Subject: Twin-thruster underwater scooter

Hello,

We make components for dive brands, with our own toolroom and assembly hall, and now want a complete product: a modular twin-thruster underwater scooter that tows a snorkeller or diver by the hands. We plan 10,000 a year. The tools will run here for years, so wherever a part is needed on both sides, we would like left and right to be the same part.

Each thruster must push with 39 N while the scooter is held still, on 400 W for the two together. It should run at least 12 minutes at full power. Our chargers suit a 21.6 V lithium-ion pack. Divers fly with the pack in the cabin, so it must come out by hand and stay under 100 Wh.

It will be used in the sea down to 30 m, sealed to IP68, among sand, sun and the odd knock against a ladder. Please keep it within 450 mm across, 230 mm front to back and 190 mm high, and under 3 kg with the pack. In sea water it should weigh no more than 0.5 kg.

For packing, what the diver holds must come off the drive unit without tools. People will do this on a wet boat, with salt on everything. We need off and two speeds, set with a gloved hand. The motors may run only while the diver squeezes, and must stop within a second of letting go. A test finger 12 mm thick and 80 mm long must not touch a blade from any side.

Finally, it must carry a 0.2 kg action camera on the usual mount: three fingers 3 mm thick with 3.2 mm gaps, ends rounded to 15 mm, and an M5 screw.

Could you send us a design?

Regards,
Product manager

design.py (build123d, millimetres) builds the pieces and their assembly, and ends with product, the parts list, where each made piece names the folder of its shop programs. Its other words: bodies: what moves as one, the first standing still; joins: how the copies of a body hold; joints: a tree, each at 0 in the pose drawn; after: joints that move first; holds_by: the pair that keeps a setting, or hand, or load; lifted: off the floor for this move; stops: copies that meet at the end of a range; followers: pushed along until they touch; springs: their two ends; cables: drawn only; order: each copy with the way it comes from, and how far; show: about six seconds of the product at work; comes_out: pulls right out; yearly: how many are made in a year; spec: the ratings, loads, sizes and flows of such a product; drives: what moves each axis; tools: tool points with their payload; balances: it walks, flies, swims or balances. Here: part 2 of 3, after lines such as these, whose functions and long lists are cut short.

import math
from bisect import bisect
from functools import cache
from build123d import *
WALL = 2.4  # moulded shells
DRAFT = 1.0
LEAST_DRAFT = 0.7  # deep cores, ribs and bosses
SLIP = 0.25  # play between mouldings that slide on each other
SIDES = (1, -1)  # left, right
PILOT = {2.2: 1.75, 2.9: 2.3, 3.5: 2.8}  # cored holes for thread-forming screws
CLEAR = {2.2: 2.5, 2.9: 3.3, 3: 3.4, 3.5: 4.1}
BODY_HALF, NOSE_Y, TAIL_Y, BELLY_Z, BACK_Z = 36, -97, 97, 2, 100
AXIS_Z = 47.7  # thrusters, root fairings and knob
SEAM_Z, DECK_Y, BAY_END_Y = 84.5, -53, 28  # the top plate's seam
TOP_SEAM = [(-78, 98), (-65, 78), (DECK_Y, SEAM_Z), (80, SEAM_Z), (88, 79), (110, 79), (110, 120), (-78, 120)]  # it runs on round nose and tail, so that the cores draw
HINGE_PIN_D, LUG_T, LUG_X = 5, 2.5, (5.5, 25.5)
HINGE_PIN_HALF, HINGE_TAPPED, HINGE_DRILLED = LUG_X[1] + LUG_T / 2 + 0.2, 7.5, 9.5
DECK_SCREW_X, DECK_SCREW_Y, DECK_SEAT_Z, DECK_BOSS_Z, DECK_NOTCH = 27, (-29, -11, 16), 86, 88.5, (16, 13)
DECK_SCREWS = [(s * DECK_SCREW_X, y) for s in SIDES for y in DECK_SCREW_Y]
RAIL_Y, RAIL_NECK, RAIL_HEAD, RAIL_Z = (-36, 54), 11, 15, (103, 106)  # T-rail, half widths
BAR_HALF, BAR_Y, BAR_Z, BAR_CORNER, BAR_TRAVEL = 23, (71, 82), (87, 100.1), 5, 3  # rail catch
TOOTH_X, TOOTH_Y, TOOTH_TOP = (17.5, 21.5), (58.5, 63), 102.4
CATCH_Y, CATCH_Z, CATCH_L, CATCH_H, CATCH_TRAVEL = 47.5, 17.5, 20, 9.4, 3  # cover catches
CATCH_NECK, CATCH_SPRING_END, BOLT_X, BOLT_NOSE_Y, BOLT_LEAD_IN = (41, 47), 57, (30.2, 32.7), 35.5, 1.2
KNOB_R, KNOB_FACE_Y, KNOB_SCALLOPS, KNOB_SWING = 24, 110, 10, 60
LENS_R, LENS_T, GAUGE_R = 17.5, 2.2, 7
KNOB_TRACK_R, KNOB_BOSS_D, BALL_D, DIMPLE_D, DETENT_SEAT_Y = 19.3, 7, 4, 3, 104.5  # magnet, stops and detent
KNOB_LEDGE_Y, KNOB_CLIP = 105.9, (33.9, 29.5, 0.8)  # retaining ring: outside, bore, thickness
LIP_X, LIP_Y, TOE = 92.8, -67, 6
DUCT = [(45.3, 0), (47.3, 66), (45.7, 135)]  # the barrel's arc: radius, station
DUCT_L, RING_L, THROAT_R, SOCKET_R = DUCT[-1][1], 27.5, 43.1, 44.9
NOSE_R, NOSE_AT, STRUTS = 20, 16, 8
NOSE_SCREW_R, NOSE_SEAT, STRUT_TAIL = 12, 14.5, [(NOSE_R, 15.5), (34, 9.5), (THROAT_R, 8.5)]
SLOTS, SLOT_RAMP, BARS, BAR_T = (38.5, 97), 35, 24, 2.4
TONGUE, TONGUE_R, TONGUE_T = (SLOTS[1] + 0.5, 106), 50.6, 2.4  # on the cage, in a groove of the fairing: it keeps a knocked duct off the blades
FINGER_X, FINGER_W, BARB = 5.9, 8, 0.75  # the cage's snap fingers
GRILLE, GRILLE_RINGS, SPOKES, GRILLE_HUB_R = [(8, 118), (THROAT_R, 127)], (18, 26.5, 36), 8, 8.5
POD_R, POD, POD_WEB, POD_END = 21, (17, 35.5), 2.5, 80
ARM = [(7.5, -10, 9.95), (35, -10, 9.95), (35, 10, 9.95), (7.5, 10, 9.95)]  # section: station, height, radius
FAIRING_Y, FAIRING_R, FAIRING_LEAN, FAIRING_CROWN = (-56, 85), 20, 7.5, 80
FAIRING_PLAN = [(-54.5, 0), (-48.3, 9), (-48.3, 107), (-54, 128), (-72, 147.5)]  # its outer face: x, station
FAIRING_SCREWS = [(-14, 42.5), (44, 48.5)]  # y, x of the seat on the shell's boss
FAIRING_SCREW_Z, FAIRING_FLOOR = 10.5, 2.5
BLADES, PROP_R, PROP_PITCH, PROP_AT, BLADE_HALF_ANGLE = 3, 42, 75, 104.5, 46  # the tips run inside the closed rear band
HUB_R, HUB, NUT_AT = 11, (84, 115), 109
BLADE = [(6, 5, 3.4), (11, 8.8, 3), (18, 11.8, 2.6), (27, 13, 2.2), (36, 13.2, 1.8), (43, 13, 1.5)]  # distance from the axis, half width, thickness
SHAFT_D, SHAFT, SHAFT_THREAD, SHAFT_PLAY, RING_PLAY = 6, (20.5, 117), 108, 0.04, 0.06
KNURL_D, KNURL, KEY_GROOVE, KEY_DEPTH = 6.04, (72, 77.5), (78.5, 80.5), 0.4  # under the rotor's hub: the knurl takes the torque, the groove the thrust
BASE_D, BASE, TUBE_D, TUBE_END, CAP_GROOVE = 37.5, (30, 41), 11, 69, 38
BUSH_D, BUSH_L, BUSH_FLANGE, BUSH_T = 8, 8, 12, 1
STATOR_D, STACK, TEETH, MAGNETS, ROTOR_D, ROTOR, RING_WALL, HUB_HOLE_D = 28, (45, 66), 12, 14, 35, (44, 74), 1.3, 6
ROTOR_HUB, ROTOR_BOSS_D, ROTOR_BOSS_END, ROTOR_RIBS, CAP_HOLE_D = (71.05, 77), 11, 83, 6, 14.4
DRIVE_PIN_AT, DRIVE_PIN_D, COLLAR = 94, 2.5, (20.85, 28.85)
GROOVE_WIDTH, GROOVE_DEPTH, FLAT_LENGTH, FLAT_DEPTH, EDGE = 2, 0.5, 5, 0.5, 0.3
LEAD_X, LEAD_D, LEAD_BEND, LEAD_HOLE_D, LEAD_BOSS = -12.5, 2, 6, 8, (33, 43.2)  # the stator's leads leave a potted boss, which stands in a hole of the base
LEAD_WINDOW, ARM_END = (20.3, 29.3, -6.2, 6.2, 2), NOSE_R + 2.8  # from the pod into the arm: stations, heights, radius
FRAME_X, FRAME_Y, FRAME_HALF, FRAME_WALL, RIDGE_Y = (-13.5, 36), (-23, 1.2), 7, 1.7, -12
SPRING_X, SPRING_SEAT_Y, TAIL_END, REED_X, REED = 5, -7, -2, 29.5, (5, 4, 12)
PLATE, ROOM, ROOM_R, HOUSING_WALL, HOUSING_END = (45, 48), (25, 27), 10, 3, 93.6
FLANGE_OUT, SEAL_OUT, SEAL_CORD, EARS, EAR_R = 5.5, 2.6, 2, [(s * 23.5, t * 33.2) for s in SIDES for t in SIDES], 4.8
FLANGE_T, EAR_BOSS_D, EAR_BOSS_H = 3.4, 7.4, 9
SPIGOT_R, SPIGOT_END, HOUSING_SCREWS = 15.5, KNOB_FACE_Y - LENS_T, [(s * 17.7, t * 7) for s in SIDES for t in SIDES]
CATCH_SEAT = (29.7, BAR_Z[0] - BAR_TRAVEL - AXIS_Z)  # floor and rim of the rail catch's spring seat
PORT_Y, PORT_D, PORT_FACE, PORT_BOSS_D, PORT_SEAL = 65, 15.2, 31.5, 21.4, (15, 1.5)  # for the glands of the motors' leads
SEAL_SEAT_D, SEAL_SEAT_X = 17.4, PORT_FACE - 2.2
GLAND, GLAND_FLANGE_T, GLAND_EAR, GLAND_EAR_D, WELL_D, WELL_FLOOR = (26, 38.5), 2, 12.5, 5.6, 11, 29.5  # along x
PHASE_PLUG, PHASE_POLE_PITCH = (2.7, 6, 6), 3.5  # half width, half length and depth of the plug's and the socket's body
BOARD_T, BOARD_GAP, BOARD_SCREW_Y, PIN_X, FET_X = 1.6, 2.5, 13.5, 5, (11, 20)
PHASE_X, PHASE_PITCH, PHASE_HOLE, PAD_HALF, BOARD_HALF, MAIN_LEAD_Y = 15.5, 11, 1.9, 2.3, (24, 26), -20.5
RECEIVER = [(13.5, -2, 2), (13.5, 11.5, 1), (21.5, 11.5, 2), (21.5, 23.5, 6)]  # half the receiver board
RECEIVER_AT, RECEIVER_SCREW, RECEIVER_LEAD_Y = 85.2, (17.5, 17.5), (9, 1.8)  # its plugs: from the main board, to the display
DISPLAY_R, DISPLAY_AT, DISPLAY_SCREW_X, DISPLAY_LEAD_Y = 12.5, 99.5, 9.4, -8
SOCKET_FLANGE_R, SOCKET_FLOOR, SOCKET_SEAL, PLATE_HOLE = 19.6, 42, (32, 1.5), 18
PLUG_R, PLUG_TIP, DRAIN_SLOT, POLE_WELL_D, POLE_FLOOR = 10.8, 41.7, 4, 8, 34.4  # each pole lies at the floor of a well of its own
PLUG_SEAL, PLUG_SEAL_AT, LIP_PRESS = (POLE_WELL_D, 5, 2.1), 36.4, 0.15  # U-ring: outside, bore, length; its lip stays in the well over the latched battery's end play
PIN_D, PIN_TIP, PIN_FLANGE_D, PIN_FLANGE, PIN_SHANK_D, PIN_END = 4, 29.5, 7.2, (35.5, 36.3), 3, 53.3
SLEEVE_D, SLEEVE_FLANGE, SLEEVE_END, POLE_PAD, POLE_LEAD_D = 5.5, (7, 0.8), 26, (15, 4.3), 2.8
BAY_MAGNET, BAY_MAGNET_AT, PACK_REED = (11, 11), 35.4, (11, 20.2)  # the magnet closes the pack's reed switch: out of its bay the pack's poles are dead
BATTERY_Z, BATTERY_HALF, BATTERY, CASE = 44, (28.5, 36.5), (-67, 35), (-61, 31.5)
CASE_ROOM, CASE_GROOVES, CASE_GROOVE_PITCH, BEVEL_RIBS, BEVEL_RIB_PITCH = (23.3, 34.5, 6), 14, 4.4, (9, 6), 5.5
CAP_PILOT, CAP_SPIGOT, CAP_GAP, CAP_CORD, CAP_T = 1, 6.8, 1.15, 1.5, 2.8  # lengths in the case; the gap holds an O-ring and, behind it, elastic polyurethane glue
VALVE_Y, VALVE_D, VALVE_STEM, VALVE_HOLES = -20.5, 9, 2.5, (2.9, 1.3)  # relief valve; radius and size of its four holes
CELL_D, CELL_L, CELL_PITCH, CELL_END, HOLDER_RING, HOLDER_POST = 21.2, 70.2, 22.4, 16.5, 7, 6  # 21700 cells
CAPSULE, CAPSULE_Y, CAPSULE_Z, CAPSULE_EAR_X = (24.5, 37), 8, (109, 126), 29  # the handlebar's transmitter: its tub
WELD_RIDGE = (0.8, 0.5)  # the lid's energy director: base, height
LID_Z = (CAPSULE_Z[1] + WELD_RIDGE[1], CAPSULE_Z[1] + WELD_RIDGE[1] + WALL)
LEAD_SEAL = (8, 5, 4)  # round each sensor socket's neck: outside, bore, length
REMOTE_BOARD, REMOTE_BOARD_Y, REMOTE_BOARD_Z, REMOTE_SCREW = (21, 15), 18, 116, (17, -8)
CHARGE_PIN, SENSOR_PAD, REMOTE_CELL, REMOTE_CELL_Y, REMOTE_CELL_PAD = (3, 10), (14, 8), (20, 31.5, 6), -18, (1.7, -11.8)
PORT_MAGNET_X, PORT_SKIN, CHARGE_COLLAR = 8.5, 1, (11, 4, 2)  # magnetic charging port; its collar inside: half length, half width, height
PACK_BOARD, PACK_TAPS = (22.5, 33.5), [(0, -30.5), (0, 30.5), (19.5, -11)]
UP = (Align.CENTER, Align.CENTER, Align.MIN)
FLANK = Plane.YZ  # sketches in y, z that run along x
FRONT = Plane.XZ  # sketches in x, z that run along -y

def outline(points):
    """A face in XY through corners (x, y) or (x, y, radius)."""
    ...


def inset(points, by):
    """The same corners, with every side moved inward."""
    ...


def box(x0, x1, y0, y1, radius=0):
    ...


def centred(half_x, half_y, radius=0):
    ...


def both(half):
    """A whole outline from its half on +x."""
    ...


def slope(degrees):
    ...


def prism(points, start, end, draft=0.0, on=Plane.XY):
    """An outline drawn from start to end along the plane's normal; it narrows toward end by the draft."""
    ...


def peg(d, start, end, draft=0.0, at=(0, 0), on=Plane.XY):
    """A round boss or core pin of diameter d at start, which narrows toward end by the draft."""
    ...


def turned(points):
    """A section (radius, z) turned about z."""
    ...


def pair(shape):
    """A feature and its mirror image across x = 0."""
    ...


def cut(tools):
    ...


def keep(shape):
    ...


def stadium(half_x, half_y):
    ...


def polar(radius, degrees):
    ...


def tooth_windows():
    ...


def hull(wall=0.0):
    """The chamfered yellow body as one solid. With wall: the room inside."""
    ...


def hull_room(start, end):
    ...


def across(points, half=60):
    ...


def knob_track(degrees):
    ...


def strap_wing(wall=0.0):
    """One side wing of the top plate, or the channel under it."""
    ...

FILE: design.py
def catch_bar(grow=0.0):
    return inset(both([(BAR_HALF, BAR_Y[0], 3), (BAR_HALF, BAR_Y[1] - BAR_CORNER, 3), (BAR_HALF - BAR_CORNER, BAR_Y[1], 3)]), -grow)


def catch_hole():
    return prism(catch_bar(SLIP + 0.17), SEAM_Z, BACK_Z + 1, 0.55)


def make_top_plate():
    with BuildPart() as plate:
        add(hull() & across(TOP_SEAM))
        add(pair(strap_wing()))
        cut(pair(strap_wing(2) - prism(box(0, BODY_HALF - 0.3, -100, 100), 80, 100, -LEAST_DRAFT)))
        # T-rail, cored from below
        add(prism(box(-RAIL_NECK, RAIL_NECK, *RAIL_Y, 2), BACK_Z - 1, RAIL_Z[0]))
        add(prism(both([(RAIL_NECK + 1, RAIL_Y[0]), (RAIL_HEAD, RAIL_Y[0] + 4), (RAIL_HEAD, RAIL_Y[1])]), *RAIL_Z, 3))
        cut(hull_room(77, 101))
        cut(prism(inset(box(-RAIL_NECK, RAIL_NECK, *RAIL_Y, 3), WALL - 0.2), BACK_Z - 3, RAIL_Z[1] - WALL, 2))
        # ribs that lead the rail's load to the screws
        behind = hull(WALL / 2) + prism(box(1 - RAIL_NECK, RAIL_NECK - 1, *RAIL_Y), BACK_Z - 3, RAIL_Z[1] - 1)
        add([prism(box(-DECK_SCREW_X, DECK_SCREW_X, y - 0.55, y + 0.55), DECK_BOSS_Z + 1.2, RAIL_Z[1], -0.55) & behind for y in DECK_SCREW_Y])
        add([peg(6, DECK_BOSS_Z, BACK_Z - 1.6, -DRAFT, at) for at in DECK_SCREWS])
        cut([peg(PILOT[2.9], DECK_BOSS_Z, BACK_Z - 1.8, 0.5, at) for at in DECK_SCREWS])
        # guide of the rail catch, and the windows for its teeth
        add((prism(catch_bar(1.8), SEAM_Z + 0.3, BACK_Z, -DRAFT) & hull(WALL / 2)) - pair(prism(box(TOOTH_X[0] - 0.8, BAR_HALF + 0.6, 60, BAR_Y[0] + 3), 80, BACK_Z, 0.55)))
        cut([catch_hole(), *tooth_windows()])
    return plate.part


def make_rail_catch():
    (x0, x1), (y0, y1), (z0, z1) = TOOTH_X, TOOTH_Y, BAR_Z
    roof = BACK_Z - WALL + 0.2
    with BuildPart() as catch:
        add(prism(catch_bar(0.1), z0, z1, 0.55))
        chamfer(catch.faces().sort_by(Axis.Z)[-1].edges(), 1.2)
        arm = across([(y0, z0), (BAR_Y[0] + 2, z0), (BAR_Y[0] + 2, roof - 4), (y1 + 3, roof), (y0, roof)])
        add(pair(arm & prism(box(x0, x1, y0, BAR_Y[0] + 3), z0, roof, 0.55)))  # arms, which stop under the top plate
        add(pair(prism([(y0 + 0.1, roof), (y1, roof), (y1, TOOTH_TOP), (y1 - 1, TOOTH_TOP), (y0 + 0.1, BACK_Z)], x0 + 0.1, x1 - 0.1, on=FLANK) & prism(box(x0 + 0.1, x1 - 0.1, y0 + 0.1, y1), roof, TOOTH_TOP + 1, DRAFT)))
        cut(prism(catch_bar(-1.8), z0, z1 - 2, DRAFT))
        add(peg(3.8, z1 - 2, z1 - 8, 3, (0, sum(BAR_Y) / 2)))
    return catch.part


def make_catch_button():
    """A ribbed slider; x runs aft, z out of the body's flank."""
    y0, y1 = (y - CATCH_Y for y in CATCH_NECK)
    with BuildPart() as button:
        add(prism(centred(CATCH_L / 2, CATCH_H / 2, 1.5), 0.1, 1.7, 3))
        with GridLocations(4.6, 0, 4, 1):
            add(prism(centred(1.5, CATCH_H / 2 - 0.5, 0.9), 1.7, 2.8, 20))
        add(prism(box(y0, y1, -2.8, 2.8), 0.1, BOLT_X[1] - BODY_HALF, 0.5))
        add(prism(box(y0 + 1, y1 - 1, -1.8, 1.8), BOLT_X[1] - BODY_HALF, BOLT_X[0] - BODY_HALF))
        cut(prism(box(y0 + 2.1, y1 - 2.1, -0.7, 0.7), BOLT_X[0] - BODY_HALF, -0.4, DRAFT))
    return button.part


def make_catch_bolt():
    """The bolt inside the flank, welded on the button's peg."""
    nose, (y0, y1) = BOLT_NOSE_Y - CATCH_Y, (y - CATCH_Y for y in CATCH_NECK)
    with BuildPart() as bolt:
        with BuildSketch():
            add(outline([(nose, 0), (nose, -1), (nose + BOLT_LEAD_IN, -4), (10.5, -4, 1), (10.5, 4, 1), (nose + 2.4, 4), (nose + 2.4, 0)]))
            add(outline(box(y0 + 1, y1 - 1, -1.8, 1.8)), mode=Mode.SUBTRACT)
        extrude(amount=BOLT_X[1] - BOLT_X[0])
    return bolt.part


def make_hinge_pin():
    with BuildPart() as pin:
        Cylinder(HINGE_PIN_D / 2, 2 * HINGE_PIN_HALF)
        chamfer(pin.edges().filter_by(GeomType.CIRCLE), EDGE)
        for s in SIDES:
            cut([peg(3, s * HINGE_PIN_HALF, s * (HINGE_PIN_HALF - HINGE_TAPPED)), peg(2.5, s * HINGE_PIN_HALF, s * (HINGE_PIN_HALF - HINGE_DRILLED))])  # M3
    return pin.part


def make_knob():
    """Drawn at the off position; z is the product's y."""
    base, face, bore, ceiling = TAIL_Y + SLIP, KNOB_FACE_Y, SPIGOT_R + 0.35, KNOB_FACE_Y - 2.8
    magnet, ball = knob_track(90 - KNOB_SWING / 2), knob_track(270 - KNOB_SWING / 2)
    with BuildPart() as knob:
        with BuildSketch(Plane.XZ):
            add(outline([(KNOB_R - 1.8, base), (KNOB_R, base), (KNOB_R - 0.3, face - 3, 2), (KNOB_R - 3, face, 1.2), (bore - 0.2, face), (bore, base + 3.6), (bore + 1.5, base + 3.6), (bore + 1.6, KNOB_LEDGE_Y - 1.6),
                         (LENS_R + 1.7, KNOB_LEDGE_Y - 1.6), (LENS_R + 1.8, ceiling), (KNOB_R - 3.4, ceiling), (KNOB_R - 2.1, base + 3.2)]))
        revolve(axis=Axis.Z)
        with PolarLocations(KNOB_R + 9.4, KNOB_SCALLOPS, 6):
            cut(peg(20, base + 1.2, face + 1, -6))
        room = peg(2 * KNOB_R - 2.6, base, face, 3) - peg(2 * bore + 0.5, base, face, DRAFT)
        add([peg(KNOB_BOSS_D, base + drop, ceiling + 0.2, -DRAFT, at) & room for at, drop in ((magnet, 0.4), (ball, 0.2))])
        cut(peg(2 * (LENS_R + SLIP), KNOB_LEDGE_Y, face, -DRAFT))  # for the retaining ring and the display's face
        cut([peg(5.2, base, base + 3.5, at=magnet), peg(3.6, base, DETENT_SEAT_Y, DRAFT, magnet), peg(BALL_D + 0.35, base, DETENT_SEAT_Y, 0.5, ball)])
    return knob.part


def gauge(grow, start, end):
    """The lit arc of the charge gauge and the speed lamp inside it."""
    arc = peg(2 * GAUGE_R + 1.6 + 2 * grow, start, end) - peg(2 * GAUGE_R - 1.6 - 2 * grow, start, end) - prism([(0, 1.5 * -grow), (-8, -10 - 1.5 * grow), (8, -10 - 1.5 * grow)], start, end)
    return [arc, prism(inset([(0, 4.4, 0.5), (2.6, -3, 1.5), (-2.6, -3, 1.5)], -grow), start, end)]


def make_display_face():
    """Stuck to the spigot's end with acrylic tape, which peels for service. It carries no load, and hides the knob's retaining ring."""
    with BuildPart() as face:
        with BuildSketch(Plane.XY.offset(SPIGOT_END)):
            Circle(LENS_R)
        extrude(amount=LENS_T)
        chamfer(face.edges().sort_by(Axis.Z)[-1], 0.4)
        cut(gauge(0.1, SPIGOT_END, KNOB_FACE_Y))
    return face.part


# ---------------------------------------------------------------- thruster
def thruster_plane(side):
    c, s = polar(1, TOE)
    return Plane((side * LIP_X, LIP_Y, AXIS_Z), x_dir=(side * c, -s, 0), z_dir=(side * s, c, 0))


def flank_plane():
    """The body's flank as the thruster sees it: x is the product's y, y its height over the axis, z its x."""
    here = thruster_plane(1)
    origin = here.to_local_coords(Vector(0, 0, AXIS_Z))
    return Plane(origin, x_dir=here.to_local_coords(Vector(0, 1, AXIS_Z)) - origin, z_dir=here.to_local_coords(Vector(1, 0, AXIS_Z)) - origin)


@cache
def barrel():
    arc = Edge.make_three_point_arc(*[(r, 0, z) for r, z in DUCT])
    rest = Wire.make_polygon([arc @ 1, (0, 0, DUCT_L), (0, 0, 0), arc @ 0], close=False)
    return Solid.revolve(Face(Wire([arc, *rest.edges()])), 360, Axis.Z)


INBOARD = Plane((0, 0, 0), x_dir=(0, 0, 1), z_dir=(-1, 0, 0))  # sketches in station, height that run toward the body


def nose_screws():
    return [polar(NOSE_SCREW_R, 45 + 90 * k) for k in range(4)]


def strut(root, tail):
    side = prism([(NOSE_R - 4, root + 1.5), (34, 2.5, 6), (THROAT_R + 2, 1.2), (THROAT_R + 2, tail[-1][1]), *tail[::-1], (NOSE_R - 4, tail[0][1])], -3, 3, on=FRONT)
    return side & prism(box(0, 60, -1.4, 1.4), NOSE_AT, 0, 2.5)


def arm_notch(start, end):
    return prism([(ARM[0][0] - SLIP, -10.15, 10), (45, -10.65), (45, 10.65), (ARM[0][0] - SLIP, 10.15, 10)], start, end, on=INBOARD)


def make_front_ring():
    spigot, catch = SOCKET_R - 0.15, SLOTS[0] + 0.1
    with BuildPart() as ring:
        add(barrel())
        keep(turned([(THROAT_R + 1.1, 0), (50, 0), (50, RING_L), (THROAT_R + 0.2, RING_L), STRUT_TAIL[-1]]))
        # spigot for the cage, and the four fingers that snap into its slots
        add(turned([(THROAT_R + 0.2, RING_L), (spigot, RING_L), (spigot - 0.05, RING_L + 3), (spigot - 0.5, RING_L + 4), (THROAT_R + 0.27, RING_L + 4)]) - prism(centred(FINGER_X + FINGER_W / 2 + 1.5, 60), RING_L, 40))
        finger = turned([(THROAT_R + 0.2, RING_L), (spigot, RING_L), (spigot - 0.1, catch), (SOCKET_R + BARB, catch), (SOCKET_R + BARB, catch + 0.6), (spigot - 0.4, catch + 3.4), (THROAT_R + 0.45, catch + 3.4)])
        for s in SIDES:
            add(finger & prism(box(s * FINGER_X - FINGER_W / 2, s * FINGER_X + FINGER_W / 2, -60, 60), RING_L, 45, DRAFT))
        cut(arm_notch(35, 55))
        with PolarLocations(0, STRUTS - 1, 180 + 360 / STRUTS, 360 - 360 / STRUTS):
            add(strut(7.5, STRUT_TAIL))
        add(strut(3.5, [(NOSE_R - 0.1, STRUT_TAIL[0][1]), (NOSE_R + 0.08, ARM[0][0] - SLIP)]).rotate(Axis.Z, 180))
        # nose
        add(Solid.make_sphere(NOSE_R, Plane.XY.offset(NOSE_AT), -90, 0))
        cut(Solid.make_sphere(NOSE_R - 2.5, Plane.XY.offset(NOSE_AT), -90, 0))
        dome = Solid.make_sphere(NOSE_R - 1, Plane.XY.offset(NOSE_AT))
        add([peg(11.4, POD[0], -4, -DRAFT, at) & dome for at in nose_screws()])
        add([peg(6, POD[0], POD[0] + 1, 10, at) for at in nose_screws()])
        cut([peg(7, NOSE_SEAT, -5, -DRAFT, at) for at in nose_screws()])
        cut([peg(CLEAR[3], NOSE_SEAT - 1, POD[0] + 2, at=at) for at in nose_screws()])
    return ring.part


def grille_front(radius):
    (r0, z0), (r1, z1) = GRILLE
    return z0 + (z1 - z0) * (radius - r0) / (r1 - r0)


def cage_slots(bar=BAR_T):
    """The six slots that one of the four slides opens, toward +x; their rear ends slope inward."""
    pitch, slots = 360 / BARS, []

    def flank(k, way):
        x, y = polar(45.5, k * pitch)
        lean = 45 * math.copysign(1, k) if abs(k) == BARS // 8 else way * 2
        along, aside = Vector(*polar(1, lean)), Vector(*polar(bar / 2, lean + 90)) * -way
        return [tuple(Vector(x, y) + aside + along * reach)[:2] for reach in (-4.5, 4.5)]

    ramp = turned([(0, 0), (60, 0), (60, SLOTS[1]), (DUCT[1][0], SLOTS[1]), (35, SLOTS[1] - (DUCT[1][0] - 35) * slope(SLOT_RAMP)), (0, SLOTS[0])]).rotate(Axis.Z, 180)
    for k in range(-BARS // 8, BARS // 8):
        slots.append(prism([*flank(k, -1), *flank(k + 1, 1)[::-1]], *SLOTS) & ramp)
    return slots


def cage_bore():
    """From the throat forward to the socket's mouth."""
    return [GRILLE[1], (THROAT_R + 0.85, SLOTS[0] + 6), (SOCKET_R - 0.12, SLOTS[0] + 4), (SOCKET_R + 0.03, RING_L + 0.6), (SOCKET_R + 0.3, RING_L)]


def make_cage(bar=BAR_T):
    with BuildPart() as cage:
        add(barrel())
        keep(turned([(50, RING_L), (50, DUCT_L), (THROAT_R + 1.5, DUCT_L), *cage_bore()]))
        with PolarLocations(0, 4):
            cut(cage_slots(bar))
        cut(prism([(20, -10.5), (ARM[1][0] + SLIP, -10.25, 10), (ARM[1][0] + SLIP, 10.25, 10), (20, 10.5)], 35, 55, on=INBOARD))
        spoke = prism([(7, grille_front(7)), (THROAT_R + 2, grille_front(THROAT_R + 2)), (THROAT_R + 2, DUCT_L - 1.5), (7, grille_front(7) + 5)], -2, 2, on=FRONT)
        with PolarLocations(0, SPOKES):
            add(spoke & prism(box(0, 60, -1.2, 1.2), GRILLE[0][1] - 1, DUCT_L, 2))
        fronts = [(r, grille_front(r) + 0.4) for r in GRILLE_RINGS]
        add([turned([(r - 0.75, z), (r + 0.75, z), (r + 0.55, z + 3.4), (r - 0.55, z + 3.4)]).rotate(Axis.Z, 180 / SPOKES) for r, z in fronts])
        foot, r = GRILLE[0][1], GRILLE_HUB_R
        add(turned([(0, foot - 0.5), (r, grille_front(r) - 0.1), (r - 0.3, foot + 8, 6.8), (0, foot + 8.2)]).rotate(Axis.Z, 180 / SPOKES))
        cut(turned([(0, foot - 2), (r - 1.9, foot - 2), (r - 2.3, foot + 6, 4.8), (0, foot + 6.2)]).rotate(Axis.Z, 180 / SPOKES))
        add(prism(box(-TONGUE_R, -SOCKET_R, -TONGUE_T / 2, TONGUE_T / 2), *TONGUE, LEAST_DRAFT))
    return cage.part


@cache
def fairing(wall=0.0):
    """The pylon's root fairing. With wall: its hollow."""
    centre = FAIRING_PLAN[1][0] - FAIRING_CROWN
    plan = [(centre - 10, -5), (FAIRING_PLAN[0][0] - 3.4, -5), (*FAIRING_PLAN[1], 12), (*FAIRING_PLAN[2], 60), (*FAIRING_PLAN[3], 35), (FAIRING_PLAN[4][0] - 5, FAIRING_PLAN[4][1] + 5.4), (centre - 10, 153)]
    section = Plane.XZ * (outline(inset(plan, wall)) & outline(box(centre + 20, 0, -10, 160))).face()
    crown = Solid.revolve(section.rotate(Axis((centre, 0, 0), (0, 0, 1)), -40), 80, Axis((centre, 0, 0), (0, 0, 1)))
    foot = inset(box(*FAIRING_Y, -FAIRING_R, FAIRING_R, FAIRING_R - 0.01), wall - 0.13 * bool(wall))
    return crown & prism(foot, BODY_HALF - bool(wall), BODY_HALF + 26, FAIRING_LEAN, flank_plane())


def fairing_screws():
    return [((y, s * FAIRING_SCREW_Z), seat) for y, seat in FAIRING_SCREWS for s in SIDES]


def screw_pocket(at, seat, d, start):
    """A drafted pocket along the thruster's x, about one of the fairing's screws; its floor is square to the screw."""
    x, y, z = flank_plane().from_local_coords((*at, seat + FAIRING_FLOOR / 2))
    return peg(d, -x + 2.4, -x - 13, -1.5, (z, y), INBOARD) & prism(centred(200, 50), seat + start, 80, on=flank_plane())


def arm_room(grow=0.0):
    return prism(inset(ARM, WALL - 0.3 - grow), 57, ARM_END - grow, LEAST_DRAFT, INBOARD)


def lead_window():
    return prism(box(*LEAD_WINDOW), 24, POD_R - 4, DRAFT, INBOARD)


def groove_outline(grow=0.0):
    """The fairing's groove for the cage's tongue: station, height. It flares toward the tail, where the tongue comes in."""
    half = TONGUE_T / 2 + SLIP
    return inset([(TONGUE[0] - 0.5, -half), (TONGUE[1] + 2, -half), (TONGUE[1] + 14, -half - 1), (TONGUE[1] + 14, half + 1), (TONGUE[1] + 2, half), (TONGUE[0] - 0.5, half)], -grow)


def make_pylon():
    web, bore = POD[0] + POD_WEB, BASE_D / 2 + 0.05
    with BuildPart() as pylon:
        add(fairing())
        add(prism(ARM, 12, 53, on=INBOARD) - peg(2 * NOSE_R + 0.5, POD[0], 0, -DRAFT))
        add(peg(2 * POD_R, *POD))
        cut(fairing(WALL))
        cut(turned([(0, web), (bore - 0.5, web), (bore - 0.3, BASE[0]), (bore, BASE[0]), (bore + 0.06, POD[1] - 0.4), (bore + 0.4, POD[1]), (0, POD[1])]))
        cut([arm_room(), lead_window()])
        add([peg(7, web - 0.1, BASE[0], DRAFT, at) for at in nose_screws()])
        for at in nose_screws():
            cut([peg(CLEAR[3] + 0.25, BASE[0], POD[0], 0.55, at), peg(6.2, POD[0], POD[0] + 1.2, 10, at)])
        cut(peg(8, POD[0] - 1, web + 1))  # cooling water
        for at, seat in fairing_screws():
            add(screw_pocket(at, seat, 11.6, 0) & fairing(WALL / 2))
            cut([screw_pocket(at, seat, 7.8, FAIRING_FLOOR), screw_pocket(at, seat, CLEAR[3.5], -0.5)])
        add(prism(groove_outline(1.8), -FAIRING_PLAN[1][0], TONGUE_R + SLIP + 2, DRAFT, INBOARD) & fairing(WALL / 2))
        cut(prism(groove_outline(), TONGUE_R + SLIP, DUCT[1][0], -DRAFT, INBOARD))
    return pylon.part


def make_tail_cap():
    bore, outer = BASE_D / 2 + 0.03, POD_R
    with BuildPart() as cap:
        with BuildSketch(Plane.XZ):
            add(outline([(bore + 0.3, POD[1] + 0.1), (outer, POD[1] + 0.1), (outer - 0.5, POD_END, 7), (CAP_HOLE_D / 2, POD_END), (CAP_HOLE_D / 2, POD_END - 2), (bore - 0.42, POD_END - 2, 5), (bore, CAP_GROOVE + GROOVE_WIDTH - 0.05), (bore - 0.45, CAP_GROOVE + GROOVE_WIDTH - 0.05),
                         (bore - 0.45, CAP_GROOVE + 1.3), (bore + 0.04, CAP_GROOVE + 0.1), (bore + 0.06, POD[1] + 0.5)]))
        revolve(axis=Axis.Z)
    return cap.part


def base_profile():
    """The motor base's outside, from the tube's end to the flange's rim."""
    tube, r = TUBE_D / 2, BASE_D / 2
    return [(tube - EDGE, TUBE_END), (tube, TUBE_END - EDGE), (tube, STACK[0]), (7, STACK[0]), (7, BASE[1]), (r - 0.6, BASE[1]), (r, BASE[1] - 0.6)]

def make_motor_base():
    r, groove = BASE_D / 2, (CAP_GROOVE + GROOVE_WIDTH, CAP_GROOVE)
    with BuildPart() as base:
        with BuildSketch(Plane.XZ):
            add(outline([(BUSH_D / 2, TUBE_END), *base_profile(), (r, groove[0]), *((r - GROOVE_DEPTH, z) for z in groove), (r, groove[1]), (r, BASE[0] + EDGE), (r - EDGE, BASE[0]), (BUSH_D / 2, BASE[0])]))
        revolve(axis=Axis.Z)
        cut([peg(3, *BASE, at=at) for at in nose_screws()])  # M3
        cut([peg(d, *BASE, at=at) for d, at in base_holes()])
    return base.part


def base_holes():
    """One hole for the stator's leads and three for cooling water."""
    return [(LEAD_HOLE_D, (LEAD_X, 0))] + [(4, polar(13, a)) for a in (0, 90, 270)]


def shaft_journals():
    """Diameter, from, to: two ground journals, and between them the knurl."""
    return [(SHAFT_D - SHAFT_PLAY, SHAFT[0], KNURL[0]), (KNURL_D, *KNURL), (SHAFT_D - SHAFT_PLAY, KNURL[1], SHAFT_THREAD)]


def make_shaft():
    r, collar = (SHAFT_D - SHAFT_PLAY) / 2, sum(COLLAR) / 2
    with BuildPart() as shaft:
        add([peg(*journal) for journal in shaft_journals()])
        chamfer([shaft.edges().filter_by(GeomType.CIRCLE).sort_by(Axis.Z)[k] for k in (0, -1)], EDGE)
        add(peg(5, SHAFT_THREAD, SHAFT[1]))  # M5
        chamfer(shaft.edges().sort_by(Axis.Z)[-1], 0.5)
        cut(turned(box(r - KEY_DEPTH, SHAFT_D, *KEY_GROOVE)))
        cut(prism(box(r - FLAT_DEPTH, 5, -5, 5), collar - FLAT_LENGTH / 2, collar + FLAT_LENGTH / 2))  # flat for the collar's screw
        cut(peg(DRIVE_PIN_D, -5, 5, at=(0, DRIVE_PIN_AT), on=FLANK))
    return shaft.part


def make_rotor_hub():
    """Moulded round the shaft, so that no second metal and no crevice lies on it in the sea: a web with the magnet ring's seat, a rim, a boss and ribs."""
    (front, back), web, r, boss = ROTOR_HUB, ROTOR[1], ROTOR_D / 2, ROTOR_BOSS_D / 2
    seat = r - RING_WALL - RING_PLAY / 2
    with BuildPart() as hub:
        with BuildSketch(Plane.XZ):
            add(outline([(0, front), (seat - EDGE, front), (seat, front + EDGE), (seat, web), (r, web), (r - 0.02, web + 0.8), (r - 2.2, back), (r - 3.3, back), (r - 3.5, web),
                         (boss, web), (boss - 0.15, ROTOR_BOSS_END), (0, ROTOR_BOSS_END)]))
        revolve(axis=Axis.Z)
        with PolarLocations(0, ROTOR_RIBS, 180 / ROTOR_RIBS):
            add(prism(box(boss - 1, r - 2.6, -1, 1), web, back, DRAFT))
        with PolarLocations(10.5, ROTOR_RIBS):
            cut(peg(HUB_HOLE_D, front, web, DRAFT))  # cooling water
        cut(make_shaft())
    return hub.part


def screw_rise(degrees, hand):
    return PROP_AT + hand * PROP_PITCH * degrees / 360


def blade(hand):
    """A true screw surface, thickened to a lens with blunt edges."""
    sections, steps = [], [k / 4 - 1 for k in range(9)]
    for x, half, thick in BLADE:
        deep = thick * math.hypot(1, PROP_PITCH / (2 * math.pi * max(x, HUB_R))) / 2
        face, back = ([Vector(x, t * half, screw_rise(math.degrees(math.atan2(t * half, x)), hand) + way * (0.5 + (deep - 0.5) * (1 - t * t))) for t in steps] for way in SIDES)
        sections.append(Wire([Edge.make_spline(back), Edge.make_line(back[-1], face[-1]), Edge.make_spline(face[::-1]), Edge.make_line(face[0], back[0])]))
    return Solid.make_loft(sections) & peg(2 * PROP_R, 0, DUCT_L).rotate(Axis.Z, 180)


def screw_line(radius, hand, lift=0.0):
    """A closed line that climbs with each blade and runs back between the blades, as runs of points."""
    pitch, runs = 360 / BLADES, []
    low, high = (screw_rise(s * BLADE_HALF_ANGLE, hand) + lift for s in (-1, 1))
    for k in range(BLADES):
        middle = (k + 0.5) * pitch
        for a0, a1, z0, z1 in ((middle - BLADE_HALF_ANGLE, middle + BLADE_HALF_ANGLE, low, high), (middle + BLADE_HALF_ANGLE, middle + pitch - BLADE_HALF_ANGLE, high, low)):
            runs.append([Vector(*polar(radius, a0 + (a1 - a0) * j / 8), z0 + (z1 - z0) * j / 8) for j in range(9)])
    return runs


def hub_body(hand):
    """Widest along the mould's parting, and drafted from it to both ends."""
    ends = [[[Vector(p.X, p.Y, z) for p in run] for run in screw_line(HUB_R - 0.35, hand)] for z in HUB]
    return Solid.make_loft([Wire([Edge.make_spline(run, parameters=list(range(9))) for run in line]) for line in (ends[0], screw_line(HUB_R, hand), ends[1])], ruled=True)


def make_propeller(hand=1):
    """Right-handed, and the same on both sides."""
    (z0, z1), boss = HUB, DRIVE_PIN_AT - 1.5
    with BuildPart() as prop:
        add(hub_body(hand))
        with PolarLocations(0, BLADES, 180 / BLADES):
            add(blade(hand))
        cut(turned([(0, boss), (0, z0), (HUB_R - 2.1, z0), (HUB_R - 2.35, PROP_AT - 1.2), (5.5, PROP_AT - 1.2), (5.3, boss)]) - prism(centred(12, 2.9), boss, PROP_AT, -DRAFT))
        cut(turned([(0, z1), (HUB_R - 2.2, z1), (HUB_R - 2.4, PROP_AT + 1.2), (5.5, PROP_AT + 1.2), (5.4, NUT_AT), (0, NUT_AT)]))
        cut([peg(SHAFT_D + 0.05, PROP_AT, z0, -0.6), peg(SHAFT_D + 0.05, PROP_AT, z1, -0.6)])
        slot = prism(centred(8.5, DRIVE_PIN_D / 2 + 0.08), boss, PROP_AT - 1.2, 0.6)  # for the drive pin, which bears on the boss
        cut(slot - peg(10.4, DRIVE_PIN_AT + DRIVE_PIN_D / 2, PROP_AT, -DRAFT))
    return prop.part


# ---------------------------------------------------------------- dry housing
def room_outline(grow=0.0):
    return inset(centred(*ROOM, ROOM_R), -grow)


def gland_flange():
    return stadium(PORT_BOSS_D / 2, GLAND_EAR + GLAND_EAR_D / 2)


def port_bosses(grow=0.0):
    """A port's ring on +x, and a boss on each side of it for the gland's screws."""
    return [peg(d + 2 * grow, PORT_FACE + grow, ROOM[0] + 1, -DRAFT, (y, PORT_Y), FLANK) for d, y in ((PORT_BOSS_D, 0), (GLAND_EAR_D, GLAND_EAR), (GLAND_EAR_D, -GLAND_EAR))]


def port_holes():
    """The bore, the O-ring's seat with its lead-in, and two blind pilots."""
    at = (0, PORT_Y)
    bore = peg(PORT_D, ROOM[0] - 2, PORT_FACE, -0.5, at, FLANK) + peg(SEAL_SEAT_D, SEAL_SEAT_X, PORT_FACE, at=at, on=FLANK) + peg(SEAL_SEAT_D + 0.6, PORT_FACE, PORT_FACE - 0.7, 30, at, FLANK)
    return [bore, *(peg(PILOT[2.2], PORT_FACE, ROOM[0] + 1.4, 0.5, (s * GLAND_EAR, PORT_Y), FLANK) for s in SIDES)]


SEAT_PLANE = Plane((0, 0, sum(BAR_Y) / 2), x_dir=(1, 0, 0), z_dir=(0, 1, 0))  # the rail catch's spring, in the housing's frame


def ear_webs():
    """A gusset from each corner of the wall to its lid screw's boss."""
    corner, top = Vector(ROOM[0] - ROOM_R, ROOM[1] - ROOM_R), PLATE[1] + EAR_BOSS_H
    out, wall = Vector(*EARS[0]) - corner, ROOM_R + HOUSING_WALL - 1.5
    side = prism([(wall, PLATE[1] + 1), (out.length - 2, PLATE[1] + 1), (out.length - 2, top), (wall, top + 12)], -2, 2, on=FRONT)
    web = Pos(corner) * (side & prism(box(0, 30, -1.2, 1.2), PLATE[1], top + 12, LEAST_DRAFT)).rotate(Axis.Z, math.degrees(math.atan2(out.Y, out.X)))
    return [*pair(web), *pair(web.mirror(Plane.XZ))]


def clip_groove():
    _, bore, thick = KNOB_CLIP
    return turned(box(bore / 2, SPIGOT_R + 1, KNOB_LEDGE_Y - 0.15, KNOB_LEDGE_Y + thick))


def receiver_screws():
    return [(s * RECEIVER_SCREW[0], RECEIVER_SCREW[1]) for s in SIDES]


def make_housing():
    mouth, floor = PLATE[1], HOUSING_END - HOUSING_WALL
    board, display, bore, roof = PLATE[1] + BOARD_GAP + BOARD_T, DISPLAY_AT + BOARD_T, SPIGOT_R - 2.3, SPIGOT_END - WALL
    spigot_room = turned([(0, floor), (bore, floor), (bore - 0.15, roof - 1.8), (bore - 1.95, roof), (0, roof)])  # bevelled behind the ring's groove
    with BuildPart() as housing:
        add(prism(room_outline(HOUSING_WALL), mouth, HOUSING_END, DRAFT))
        fillet(housing.faces().sort_by(Axis.Z)[-1].edges(), 3)
        add([prism(plate_outline(), mouth, mouth + FLANGE_T, DRAFT), peg(2 * SPIGOT_R, HOUSING_END, SPIGOT_END, 0.55)])
        add([*(peg(EAR_BOSS_D, mouth, mouth + EAR_BOSS_H, DRAFT, at) for at in EARS), *ear_webs(), *(peg(5.6, HOUSING_END, HOUSING_END + 0.58, 3, at) for at in HOUSING_SCREWS), *gauge(0, SPIGOT_END, KNOB_FACE_Y),
             *(boss for one in port_bosses() for boss in pair(one)), peg(10, ROOM[1] + 1, CATCH_SEAT[1], DRAFT, on=SEAT_PLANE)])
        cut([prism(room_outline(), mouth, floor, DRAFT), spigot_room, peg(6.7, CATCH_SEAT[0], CATCH_SEAT[1], -DRAFT, on=SEAT_PLANE)])
        # bosses for the tail screws, the display and the receiver, ribs behind the main board
        add([*(peg(4.8, floor, RECEIVER_AT + BOARD_T, DRAFT, at) for at in receiver_screws()),
             *(peg(6.2, floor, floor - 5.5, DRAFT, at) for at in HOUSING_SCREWS), *pair(peg(4.8, SPIGOT_END - WALL, display, DRAFT, (DISPLAY_SCREW_X, 0))),
             *(prism(box(x - 0.6, x + 0.6, *sorted((s * (ROOM[1] - 2.5), s * (ROOM[1] + 1)))), board + 0.1, floor, -0.55) for x in (-8, 8) for s in SIDES)])
        cut([clip_groove(), *(peg(PILOT[2.2], RECEIVER_AT + BOARD_T, HOUSING_END - 1.3, 0.5, at) for at in receiver_screws())])
        cut([*(peg(PILOT[2.9], HOUSING_END + 1, floor - 3.7, 0.5, at) for at in HOUSING_SCREWS), *(peg(PILOT[2.9], mouth, mouth + 7.4, 0.5, at) for at in EARS),
             *pair(peg(PILOT[2.2], display, SPIGOT_END - 1.3, 0.5, (DISPLAY_SCREW_X, 0))), *(hole for one in port_holes() for hole in pair(one)),
             prism(room_outline(SEAL_OUT + 1.3), mouth, mouth + 1.55) - prism(room_outline(SEAL_OUT - 1.3), mouth, mouth + 1.55)])  # the lid seal's groove
    return housing.part


def make_lead_gland():
    """z runs out along the product's x, x aft. The phase plug stands in its inner end; the well behind is poured full, which seals the leads and their joints.
    The water presses the resin onto the well's floor, and the flange onto the housing."""
    (inner, outer), (half_x, half_y, _), d, back = GLAND, PHASE_PLUG, PORT_SEAL[0], PORT_FACE + GLAND_FLANGE_T
    with BuildPart() as gland:
        add(round_part([(0, inner), (d / 2 - 0.35, inner), (d / 2 - 0.03, inner + 0.8), (d / 2 + 0.02, PORT_FACE), (0, PORT_FACE)]))
        add([prism(gland_flange(), PORT_FACE, back, DRAFT), peg(d, back, outer, DRAFT)])
        cut([peg(WELL_D, WELL_FLOOR, outer, -DRAFT), prism(centred(half_x + 0.03, half_y + 0.03, 2), WELL_FLOOR, inner, -0.5)])
        with GridLocations(0, 2 * GLAND_EAR, 1, 2):
            cut(peg(CLEAR[2.2], PORT_FACE, back))
    return gland.part


def plate_outline():
    """Of the heat plate and of the housing's flange: a screw stands at each corner."""
    side, (x, y) = ROOM[0] + FLANGE_OUT, (v + EAR_R for v in EARS[0])
    return both([(x - 0.5, -y, EAR_R), (side, -ROOM[1] + 7, 20), (side, ROOM[1] - 7, 20), (x - 0.5, y, EAR_R)])


def plate_holes():
    return [(PLATE_HOLE, (0, 0)), *((CLEAR[2.9], (0, s * BOARD_SCREW_Y)) for s in SIDES), *((CLEAR[2.9], at) for at in EARS)]


def make_heat_plate():
    """The housing's lid: the transistors bear on one face, the water on the other."""
    with BuildPart() as plate:
        with BuildSketch():
            add(outline(plate_outline()))
            for d, at in plate_holes():
                with Locations(at):
                    Circle(d / 2, mode=Mode.SUBTRACT)
        extrude(amount=PLATE[1] - PLATE[0])
    return plate.part


def make_battery_socket():
    """Its collar guides the battery's plug and stops it; the collar is slotted, so that air and water leave as the plug comes in."""
    face, mouth, (bore, cord), (_, neck, long) = PLATE[0], BATTERY[1], SOCKET_SEAL, PLUG_SEAL
    groove = (bore + cord) / 2
    with BuildPart() as socket:
        with BuildSketch(Plane.XZ):
            add(outline([(0, face), (groove - 1, face), (groove - 1, face - 1.15), (groove + 1, face - 1.15), (groove + 1, face), (SOCKET_FLANGE_R, face), (SOCKET_FLANGE_R - 0.1, SOCKET_FLOOR), (PLUG_R + 2.3, SOCKET_FLOOR),
                         (PLUG_R + 2.1, mouth), (PLUG_R + 1, mouth), (PLUG_R + 0.03, mouth + 1.7), (PLUG_R - 0.03, SOCKET_FLOOR), (0, SOCKET_FLOOR)]))
        revolve(axis=Axis.Z)
        cut(prism(centred(PLUG_R + 4, DRAIN_SLOT / 2), SOCKET_FLOOR, mouth, -DRAFT))
        with GridLocations(0, 2 * BOARD_SCREW_Y, 1, 2):
            add(peg(5.2, SOCKET_FLOOR, face - 8, DRAFT))
            cut(peg(PILOT[2.9], face, face - 6.5, 0.5))
        with GridLocations(2 * PIN_X, 0, 2, 1):  # a tower for each pin: behind, it carries the main board; in front, the pole's seal
            add([peg(6.4, face, PLATE[1] + BOARD_GAP, DRAFT), peg(neck + 1, SOCKET_FLOOR, PLUG_SEAL_AT + long + 0.1, DRAFT), peg(neck, SOCKET_FLOOR, PIN_FLANGE[1])])
            cut(peg(PIN_SHANK_D + 0.05, PIN_FLANGE[1], PLATE[1] + BOARD_GAP, -0.5))
        with Locations(BAY_MAGNET):
            add(peg(7.6, SOCKET_FLOOR, BAY_MAGNET_AT, DRAFT))
            cut([peg(5.1, BAY_MAGNET_AT + 3, BAY_MAGNET_AT, -0.5), peg(3.6, BAY_MAGNET_AT + 3, SOCKET_FLOOR, DRAFT)])
    return socket.part


def pin_profile():
    """A contact pin from its tip to its flange, and from its end to its flange."""
    r, flange, shank = PIN_D / 2, PIN_FLANGE_D / 2, PIN_SHANK_D / 2
    return ([(r - 0.6, PIN_TIP), (r, PIN_TIP + 1), (r, PIN_FLANGE[0]), (flange, PIN_FLANGE[0])],
            [(shank - EDGE, PIN_END), (shank, PIN_END - EDGE), (shank, PIN_FLANGE[1]), (flange, PIN_FLANGE[1])])


def make_contact_pin():
    """For a 4 mm socket contact. Its flange keeps the pole's seal on, and leads the battery's push into the socket, past the solder."""
    front, back = pin_profile()
    with BuildPart() as pin:
        with BuildSketch(Plane.XZ):
            add(outline([(0, PIN_TIP), *front, *back[::-1], (0, PIN_END)]))
        revolve(axis=Axis.Z)
    return pin.part


def board(points, holes):
    with BuildPart() as bare:
        with BuildSketch():
            add(outline(points))
            for d, at in holes:
                with Locations(at):
                    Circle(d / 2, mode=Mode.SUBTRACT)
        extrude(amount=BOARD_T)
    return bare.part


def make_main_board():
    phases = [(PHASE_HOLE, (s * PHASE_X, k * PHASE_POLE_PITCH)) for s in SIDES for k in (-1, 0, 1)]
    return board(centred(*BOARD_HALF, ROOM_R - 1), [*((3.2, (0, s * BOARD_SCREW_Y)) for s in SIDES), *((3.2, (s * PIN_X, 0)) for s in SIDES), *phases])


def make_receiver_board():
    return board(both(RECEIVER), [(CLEAR[2.2], at) for at in receiver_screws()])


def make_display_board():
    with BuildPart() as bare:
        with BuildSketch():
            Circle(DISPLAY_R)
            with GridLocations(2 * DISPLAY_SCREW_X, 0, 2, 1):
                Circle(CLEAR[2.2] / 2, mode=Mode.SUBTRACT)
        extrude(amount=BOARD_T)
    return bare.part


# ---------------------------------------------------------------- battery: z is the product's y, y is up from its middle
PLUG_UP = AXIS_Z - BATTERY_Z  # the plug stands off centre, so that the battery goes in one way only


def case_section():
    """The ribbed extrusion's outside and its room."""
    (x, y), flank = BATTERY_HALF, []
    for k in range(CASE_GROOVES):
        at = (k - (CASE_GROOVES - 1) / 2) * CASE_GROOVE_PITCH
        flank += [(x, at - 1.2), (x - 1.3, at - 0.8), (x - 1.3, at + 0.8), (x, at + 1.2)]
    return both([(x, -y, 4), *flank, (x, y, 4)]), centred(*CASE_ROOM)


def make_battery_case():
    """The grooves run the whole length of the extrusion."""
    outer, room = case_section()
    with BuildPart() as case:
        with BuildSketch(Plane.XY.offset(CASE[0])):
            add(outline(outer))
            add(outline(room), mode=Mode.SUBTRACT)
        extrude(amount=CASE[1] - CASE[0])
    return case.part


def cap_blank(joint, end):
    """An end cap with its hollow spigot: a short pilot, then the seat of the O-ring and the glue."""
    way, room = math.copysign(1, end - joint), centred(*CASE_ROOM)
    with BuildPart() as cap:
        add(prism(centred(*BATTERY_HALF, 4), joint, end, DRAFT))
        chamfer(cap.faces().sort_by(Axis.Z)[-1 if way > 0 else 0].edges(), 1.8 if way > 0 else 3)
        add([prism(inset(room, 0.3), joint, joint - way * CAP_PILOT, 8), prism(inset(room, CAP_GAP - 0.02), joint, joint - way * CAP_SPIGOT, 0.55)])
        chamfer(cap.faces().sort_by(Axis.Z)[0 if way > 0 else -1].edges(), 0.5)
        cut(prism(inset(room, CAP_GAP + 1.7), joint - way * CAP_SPIGOT, end - way * CAP_T, 0.55))
    return cap.part


def cap_rib(y, start, end):
    return prism(box(2 - CASE_ROOM[0], CASE_ROOM[0] - 2, y - 0.9, y + 0.9), start, end, DRAFT)


def holder_posts():
    return [(0, s * CELL_PITCH / 2) for s in SIDES]


def make_front_cap():
    face, posts = BATTERY[0], CELL_END - CELL_L - HOLDER_POST
    with BuildPart() as cap:
        add(cap_blank(CASE[0], face))
        for (x, y), turn, count in zip((BATTERY_HALF, BATTERY_HALF[::-1]), (0, 90), BEVEL_RIBS):  # ribbed bevels, which leave the four corners standing
            ribs = [prism(box(x - 6, x + 11, at - 0.9, at + 0.9), face + 4.5, face, 5) for at in (BEVEL_RIB_PITCH * (k - (count - 1) / 2) for k in range(count))]
            with PolarLocations(0, 2, turn):
                cut(prism(box(x - 4.4, x + 10, 7 - y, y - 7), face, face + 4.5, 45) - ribs)
        cut(pair(prism(box(CASE_ROOM[0] + 0.8, CASE_ROOM[0] + 2.8, -31, 31, 0.6), CASE[0], face + 4.6, DRAFT)))  # cores out the thick flanks
        add([cap_rib(k * CELL_PITCH / 2, face + CAP_T, posts) for k in range(-2, 3)])  # against the water; two carry the cells
        cut(peg(2.5, face, face + 1.2, 5))
        claw = turned([(9.5, face), (13.3, face), (13, face - 4.5), (9.8, face - 4.5)]) & prism([(0, 0), polar(30, -5), polar(30, 50), polar(30, 105)], face, face - 5, DRAFT)
        with PolarLocations(0, 2, 90):
            add([claw, peg(3.6, face, face - 4.4, 3, polar(8.8, 92))])  # two claws to pull it by
    return cap.part


def make_rear_cap():
    face, land, plug = BATTERY[1], PLUG_R - 0.17, Pos(0, PLUG_UP)
    inside, well = face - CAP_T, POLE_WELL_D / 2
    with BuildPart() as cap:
        add(cap_blank(CASE[1], face))
        add(plug * turned([(0, face), (land, face), (land - 0.06, PLUG_TIP - 0.8), (land - 0.5, PLUG_TIP), (0, PLUG_TIP)]))
        cut([plug * peg(3.6, inside, PLUG_TIP - 2.4, DRAFT, (0, s * 6.4)) for s in SIDES])
        add([cap_rib(y, inside, CELL_END + HOLDER_POST + 4.4) for y in (-25, -14.5, 14, 25)])  # against the water
        with Locations((0, VALVE_Y)):
            cut(peg(VALVE_STEM, face, inside))
            with PolarLocations(VALVE_HOLES[0], 4, 45):
                cut(peg(VALVE_HOLES[1], face, inside))
        with Locations(*((s * PIN_X, PLUG_UP) for s in SIDES)):  # the poles' wells, with a lead-in for their seals
            cut(turned([(0, inside), (SLEEVE_D / 2 + 0.03, inside), (SLEEVE_D / 2 + 0.06, POLE_FLOOR), (well - 0.03, POLE_FLOOR), (well + 0.02, PLUG_TIP - 1), (well + 0.45, PLUG_TIP), (0, PLUG_TIP)]))
    return cap.part


def cell_places():
    return [(s * CELL_PITCH / 2, k * CELL_PITCH) for s in SIDES for k in (-1, 0, 1)]


def make_cell_holder():
    """Six rings on z < 0 round the cells' ends, two stops over them, and posts for the board."""
    with BuildPart() as holder:
        add([peg(CELL_PITCH + 1.3, 0, -HOLDER_RING, 0.8, at) for at in cell_places()])
        cut([peg(CELL_D + 0.05, 0, -HOLDER_RING, -0.8, at) for at in cell_places()])
        with Locations(*holder_posts()):
            add([prism(centred(6.7, 6.7, 1), 0, 1.2), peg(5, 1.2, HOLDER_POST, DRAFT)])
            cut(peg(PILOT[2.2], HOLDER_POST, 0, 0.5))
    return holder.part


def make_pack_board():
    wires = [(3, at) for s in SIDES for at in ((s * CELL_PITCH / 2, -s * CELL_PITCH), (s * POLE_PAD[0], POLE_PAD[1]))]
    return board(centred(*PACK_BOARD, CASE_ROOM[2] - 0.8), [*((CLEAR[2.2], at) for at in holder_posts()), *wires])


# ---------------------------------------------------------------- transmitter: x, y from its middle, z the product's
def remote_spots(at):
    return [(s * at[0], REMOTE_BOARD_Y + at[1]) for s in SIDES]


def capsule_room(grow=0.0):
    return prism(inset(centred(*CAPSULE, 5), WALL - grow), CAPSULE_Z[1] + grow, CAPSULE_Z[0] + WALL - grow, DRAFT)


def make_transmitter_tub():
    floor, rim = CAPSULE_Z[0] + WALL, CAPSULE_Z[1]
    with BuildPart() as tub:
        add(prism(centred(*CAPSULE, 5), rim, CAPSULE_Z[0], DRAFT))
        add(prism(centred(CAPSULE_EAR_X + 4.5, 4.5, 4.4), rim, rim - WALL, DRAFT))  # ears
        cut([capsule_room(), *pair(peg(CLEAR[2.9], rim, rim - WALL, at=(CAPSULE_EAR_X, 0)))])
        add(pair(prism(box(5, CAPSULE[0] - 1, 0, 1.8), floor, rim - 0.05, LEAST_DRAFT)))  # props the lid against the water
        add([peg(4.8, floor, REMOTE_BOARD_Z, DRAFT, at) for at in remote_spots(REMOTE_SCREW)])
        cut([peg(PILOT[2.2], REMOTE_BOARD_Z, CAPSULE_Z[0] + 1.4, 0.5, at) for at in remote_spots(REMOTE_SCREW)])
        # charging port: a collar with one square end keys the lead's plug, and two magnets of opposite poles hold it
        (x, y, high), sole, pockets = CHARGE_COLLAR, CAPSULE_Z[0], remote_spots((PORT_MAGNET_X, CHARGE_PIN[1]))
        port = [(-x, -y, 1), (x, -y, y - 0.1), (x, y, y - 0.1), (-x, y, 1)]
        with Locations((0, REMOTE_BOARD_Y + CHARGE_PIN[1])):
            add(prism(inset(port, -1.5), sole, sole - high, 3) - prism(port, sole, sole - high, -10))
        add([peg(7.4, floor, floor + 1.8, DRAFT, at) for at in pockets])
        cut([*(peg(5.1, sole + PORT_SKIN, floor + 1.8, -0.5, at) for at in pockets), *(peg(3.05, sole, floor, at=at) for at in remote_spots(CHARGE_PIN))])
    return tub.part


def make_transmitter_lid():
    """Drawn as moulded, standing on its energy director; the ultrasonic weld melts this, and the lid sinks onto the tub's rim."""
    (under_side, top), (base, high), rim = LID_Z, WELD_RIDGE, centred(*CAPSULE, 5)
    with BuildPart() as lid:
        with BuildSketch(Plane.XY.offset(under_side)):
            add(outline(rim))
            with Locations(*remote_spots(SENSOR_PAD)):
                Circle(LEAD_SEAL[1] / 2 + 0.2, mode=Mode.SUBTRACT)
        extrude(amount=top - under_side)
        with Locations(*remote_spots(SENSOR_PAD)):  # the water presses each socket's seal onto the floor of its boss
            add(peg(LEAD_SEAL[0] + 3.4, top, top + LEAD_SEAL[2], DRAFT))
            cut(peg(LEAD_SEAL[0] - 0.5, top, top + LEAD_SEAL[2], -0.5))
        add(prism(inset(rim, (WALL - base) / 2), under_side, under_side - high, 30) - prism(inset(rim, (WALL + base) / 2), under_side, under_side - high, -30))
        lip, tip = inset(rim, WALL + 0.1), CAPSULE_Z[1] - 1.2
        add(prism(lip, under_side, tip, 5) - prism(inset(lip, 1.4), under_side, tip) - prism(box(-30, 30, -0.3, 2.1), under_side, tip))
    return lid.part


def make_transmitter_board():
    return board(centred(*REMOTE_BOARD, 3), [*((CLEAR[2.2], (s * REMOTE_SCREW[0], REMOTE_SCREW[1])) for s in SIDES), *((1.7, (s * CHARGE_PIN[0], CHARGE_PIN[1])) for s in SIDES)])


# ---------------------------------------------------------------- springs: wire, outside, active coils, free length, fitted length
DETENT_BALL_Y, DETENT_SPRING_Y = TAIL_Y + 1.44, TAIL_Y + 2.76
SPRINGS = {"trigger": (0.8, 6.4, 7, 17.8, SPRING_SEAT_Y - FRAME_Y[0] - FRAME_WALL), "catch": (0.35, 3, 9, 11.8, CATCH_SPRING_END - CATCH_NECK[1]),
           "rail": (0.6, 6.4, 10, 28, BAR_Z[1] - 2 - AXIS_Z - CATCH_SEAT[0]), "detent": (0.5, 4, 4, 7, DETENT_SEAT_Y - DETENT_SPRING_Y)}


def tube(outer, bore, length, start=0.0):
    with BuildPart() as part:
        with BuildSketch(Plane.XY.offset(start)):
            Circle(outer / 2)
            Circle(bore / 2, mode=Mode.SUBTRACT)
        extrude(amount=length)
    return part.part


def spring(name):
    wire, outer, _, _, fitted = SPRINGS[name]
    return tube(outer, outer - 2 * wire, fitted)


def make_trigger_spring():
    return spring("trigger")


def make_catch_spring():
    return spring("catch")


def make_rail_spring():
    return spring("rail")


def make_detent_spring():
    return spring("detent")


# ---------------------------------------------------------------- bought parts
def round_part(points):
    with BuildPart() as part:
        with BuildSketch(Plane.XZ):
            add(outline(points))
        revolve(axis=Axis.Z)
    return part.part


def pan_screw(d, length, head, high, point=0.0):
    """A cross-recessed pan-head screw; with a point, it forms its own thread."""
    tip = (0.1 * d if point else 0.38 * d, -length), (d / 2, -length + (point or 0.12 * d))
    with BuildPart() as screw:
        add(round_part([(0, -length), *tip, (d / 2, 0), (head / 2, 0), (head / 2, 0.55 * high), (0.3 * head, high), (0, high)]))
        with BuildSketch(Plane.XY.offset(high)):
            Rectangle(0.5 * head, 0.11 * head)
            Rectangle(0.11 * head, 0.5 * head)
        extrude(amount=-0.6 * high, mode=Mode.SUBTRACT)
    return screw.part


@cache
def make_tapping_screw(d, length):
    return pan_screw(d, length, 1.9 * d, 0.83 * d, 0.8 * d)


def make_motor_screw():
    return pan_screw(3, 25, 5.6, 2.4)


def socket_screw(section, top, across_flats, depth):
    with BuildPart() as screw:
        add(round_part(section))
        with BuildSketch(Plane.XY.offset(top)):
            RegularPolygon(across_flats / 2, 6, major_radius=False)
        extrude(amount=-depth, mode=Mode.SUBTRACT)
    return screw.part


def make_hinge_screw():
    return socket_screw([(0, -6), (1.15, -6), (1.5, -5.65), (1.5, 0), (2.85, 0), (2.85, 0.3), (2.3, 1.15), (1.3, 1.65), (0, 1.65)], 1.65, 2, 1.1)


def make_set_screw():
    return socket_screw([(0, -4), (1.55, -4), (2, -3.5), (2, 0), (0, 0)], 0, 2, 1.5)


def m5_nut(flats_high, crown):
    with BuildPart() as nut:
        with BuildSketch():
            RegularPolygon(4, 6, major_radius=False)
        extrude(amount=flats_high)
        add(round_part(crown))
        cut(peg(5, 0, 6.2))
    return nut.part


def make_lock_nut():
    return m5_nut(4.7, [(0, 4.7), (3.75, 4.7), (3.2, 6.2), (0, 6.2)])


def make_cap_nut():
    return m5_nut(4, [(0, 4), (3.8, 4), (3.8, 10, 3.7), (0, 10)])


def make_dowel(d, length):
    return round_part([(0, 0), (0.4 * d, 0), (d / 2, 0.1 * d), (d / 2, length - 0.1 * d), (0.4 * d, length), (0, length)])


def make_drive_pin():
    with BuildPart() as pin:
        Cylinder(DRIVE_PIN_D / 2, 16)
        chamfer(pin.edges().filter_by(GeomType.CIRCLE), 0.25)
        Cylinder(DRIVE_PIN_D / 2 - 0.5, 16, mode=Mode.SUBTRACT)
        with Locations((0, -DRIVE_PIN_D / 2)):
            Box(0.3, DRIVE_PIN_D, 16, mode=Mode.SUBTRACT)
    return pin.part


def make_o_ring(bore, cord):
    with BuildPart() as ring:
        Torus((bore + cord) / 2, cord / 2)
    return ring.part


def laid_ring(line, cord):
    """An O-ring as it lies along an outline."""
    with BuildPart() as ring:
        with BuildSketch():
            add(outline(inset(line, -0.55 * cord)))
            add(outline(inset(line, 0.55 * cord)), mode=Mode.SUBTRACT)
        extrude(amount=cord / 2, both=True)
        fillet(ring.edges().filter_by(Plane.XY), 0.475 * cord)
    return ring.part


def make_lid_seal():
    return laid_ring(room_outline(SEAL_OUT), SEAL_CORD)


def make_knob_clip():
    with BuildPart() as clip:
        add(tube(*KNOB_CLIP, KNOB_LEDGE_Y))
        cut(prism(box(-1.5, 1.5, 0, KNOB_R), TAIL_Y, KNOB_FACE_Y))
    return clip.part


def make_cap_seal():
    with BuildPart() as ring:
        path = outline(inset(centred(*CASE_ROOM), CAP_GAP / 2)).outer_wire()
        with BuildSketch(Plane(path @ 0, z_dir=path % 0)):
            Circle(CAP_CORD / 2)
        sweep(path=path)
    return ring.part


def make_relief_valve():
    """An umbrella over the cap's holes: the sea presses it shut, gas from a cell lifts it."""
    r, stem = VALVE_D / 2, VALVE_STEM / 2
    return round_part([(0, -CAP_T - 2), (stem - 0.4, -CAP_T - 2), (stem + 0.45, -CAP_T), (stem, -CAP_T), (stem, 0), (r, 0), (r, 0.4), (stem, 1.5), (0, 1.5)])


def make_magnet(d, high):
    with BuildPart() as magnet:
        Cylinder(d / 2, high, align=UP)
        chamfer(magnet.edges().filter_by(GeomType.CIRCLE), 0.2)
    return magnet.part


def make_ball():
    with BuildPart() as ball:
        Sphere(BALL_D / 2)
    return ball.part
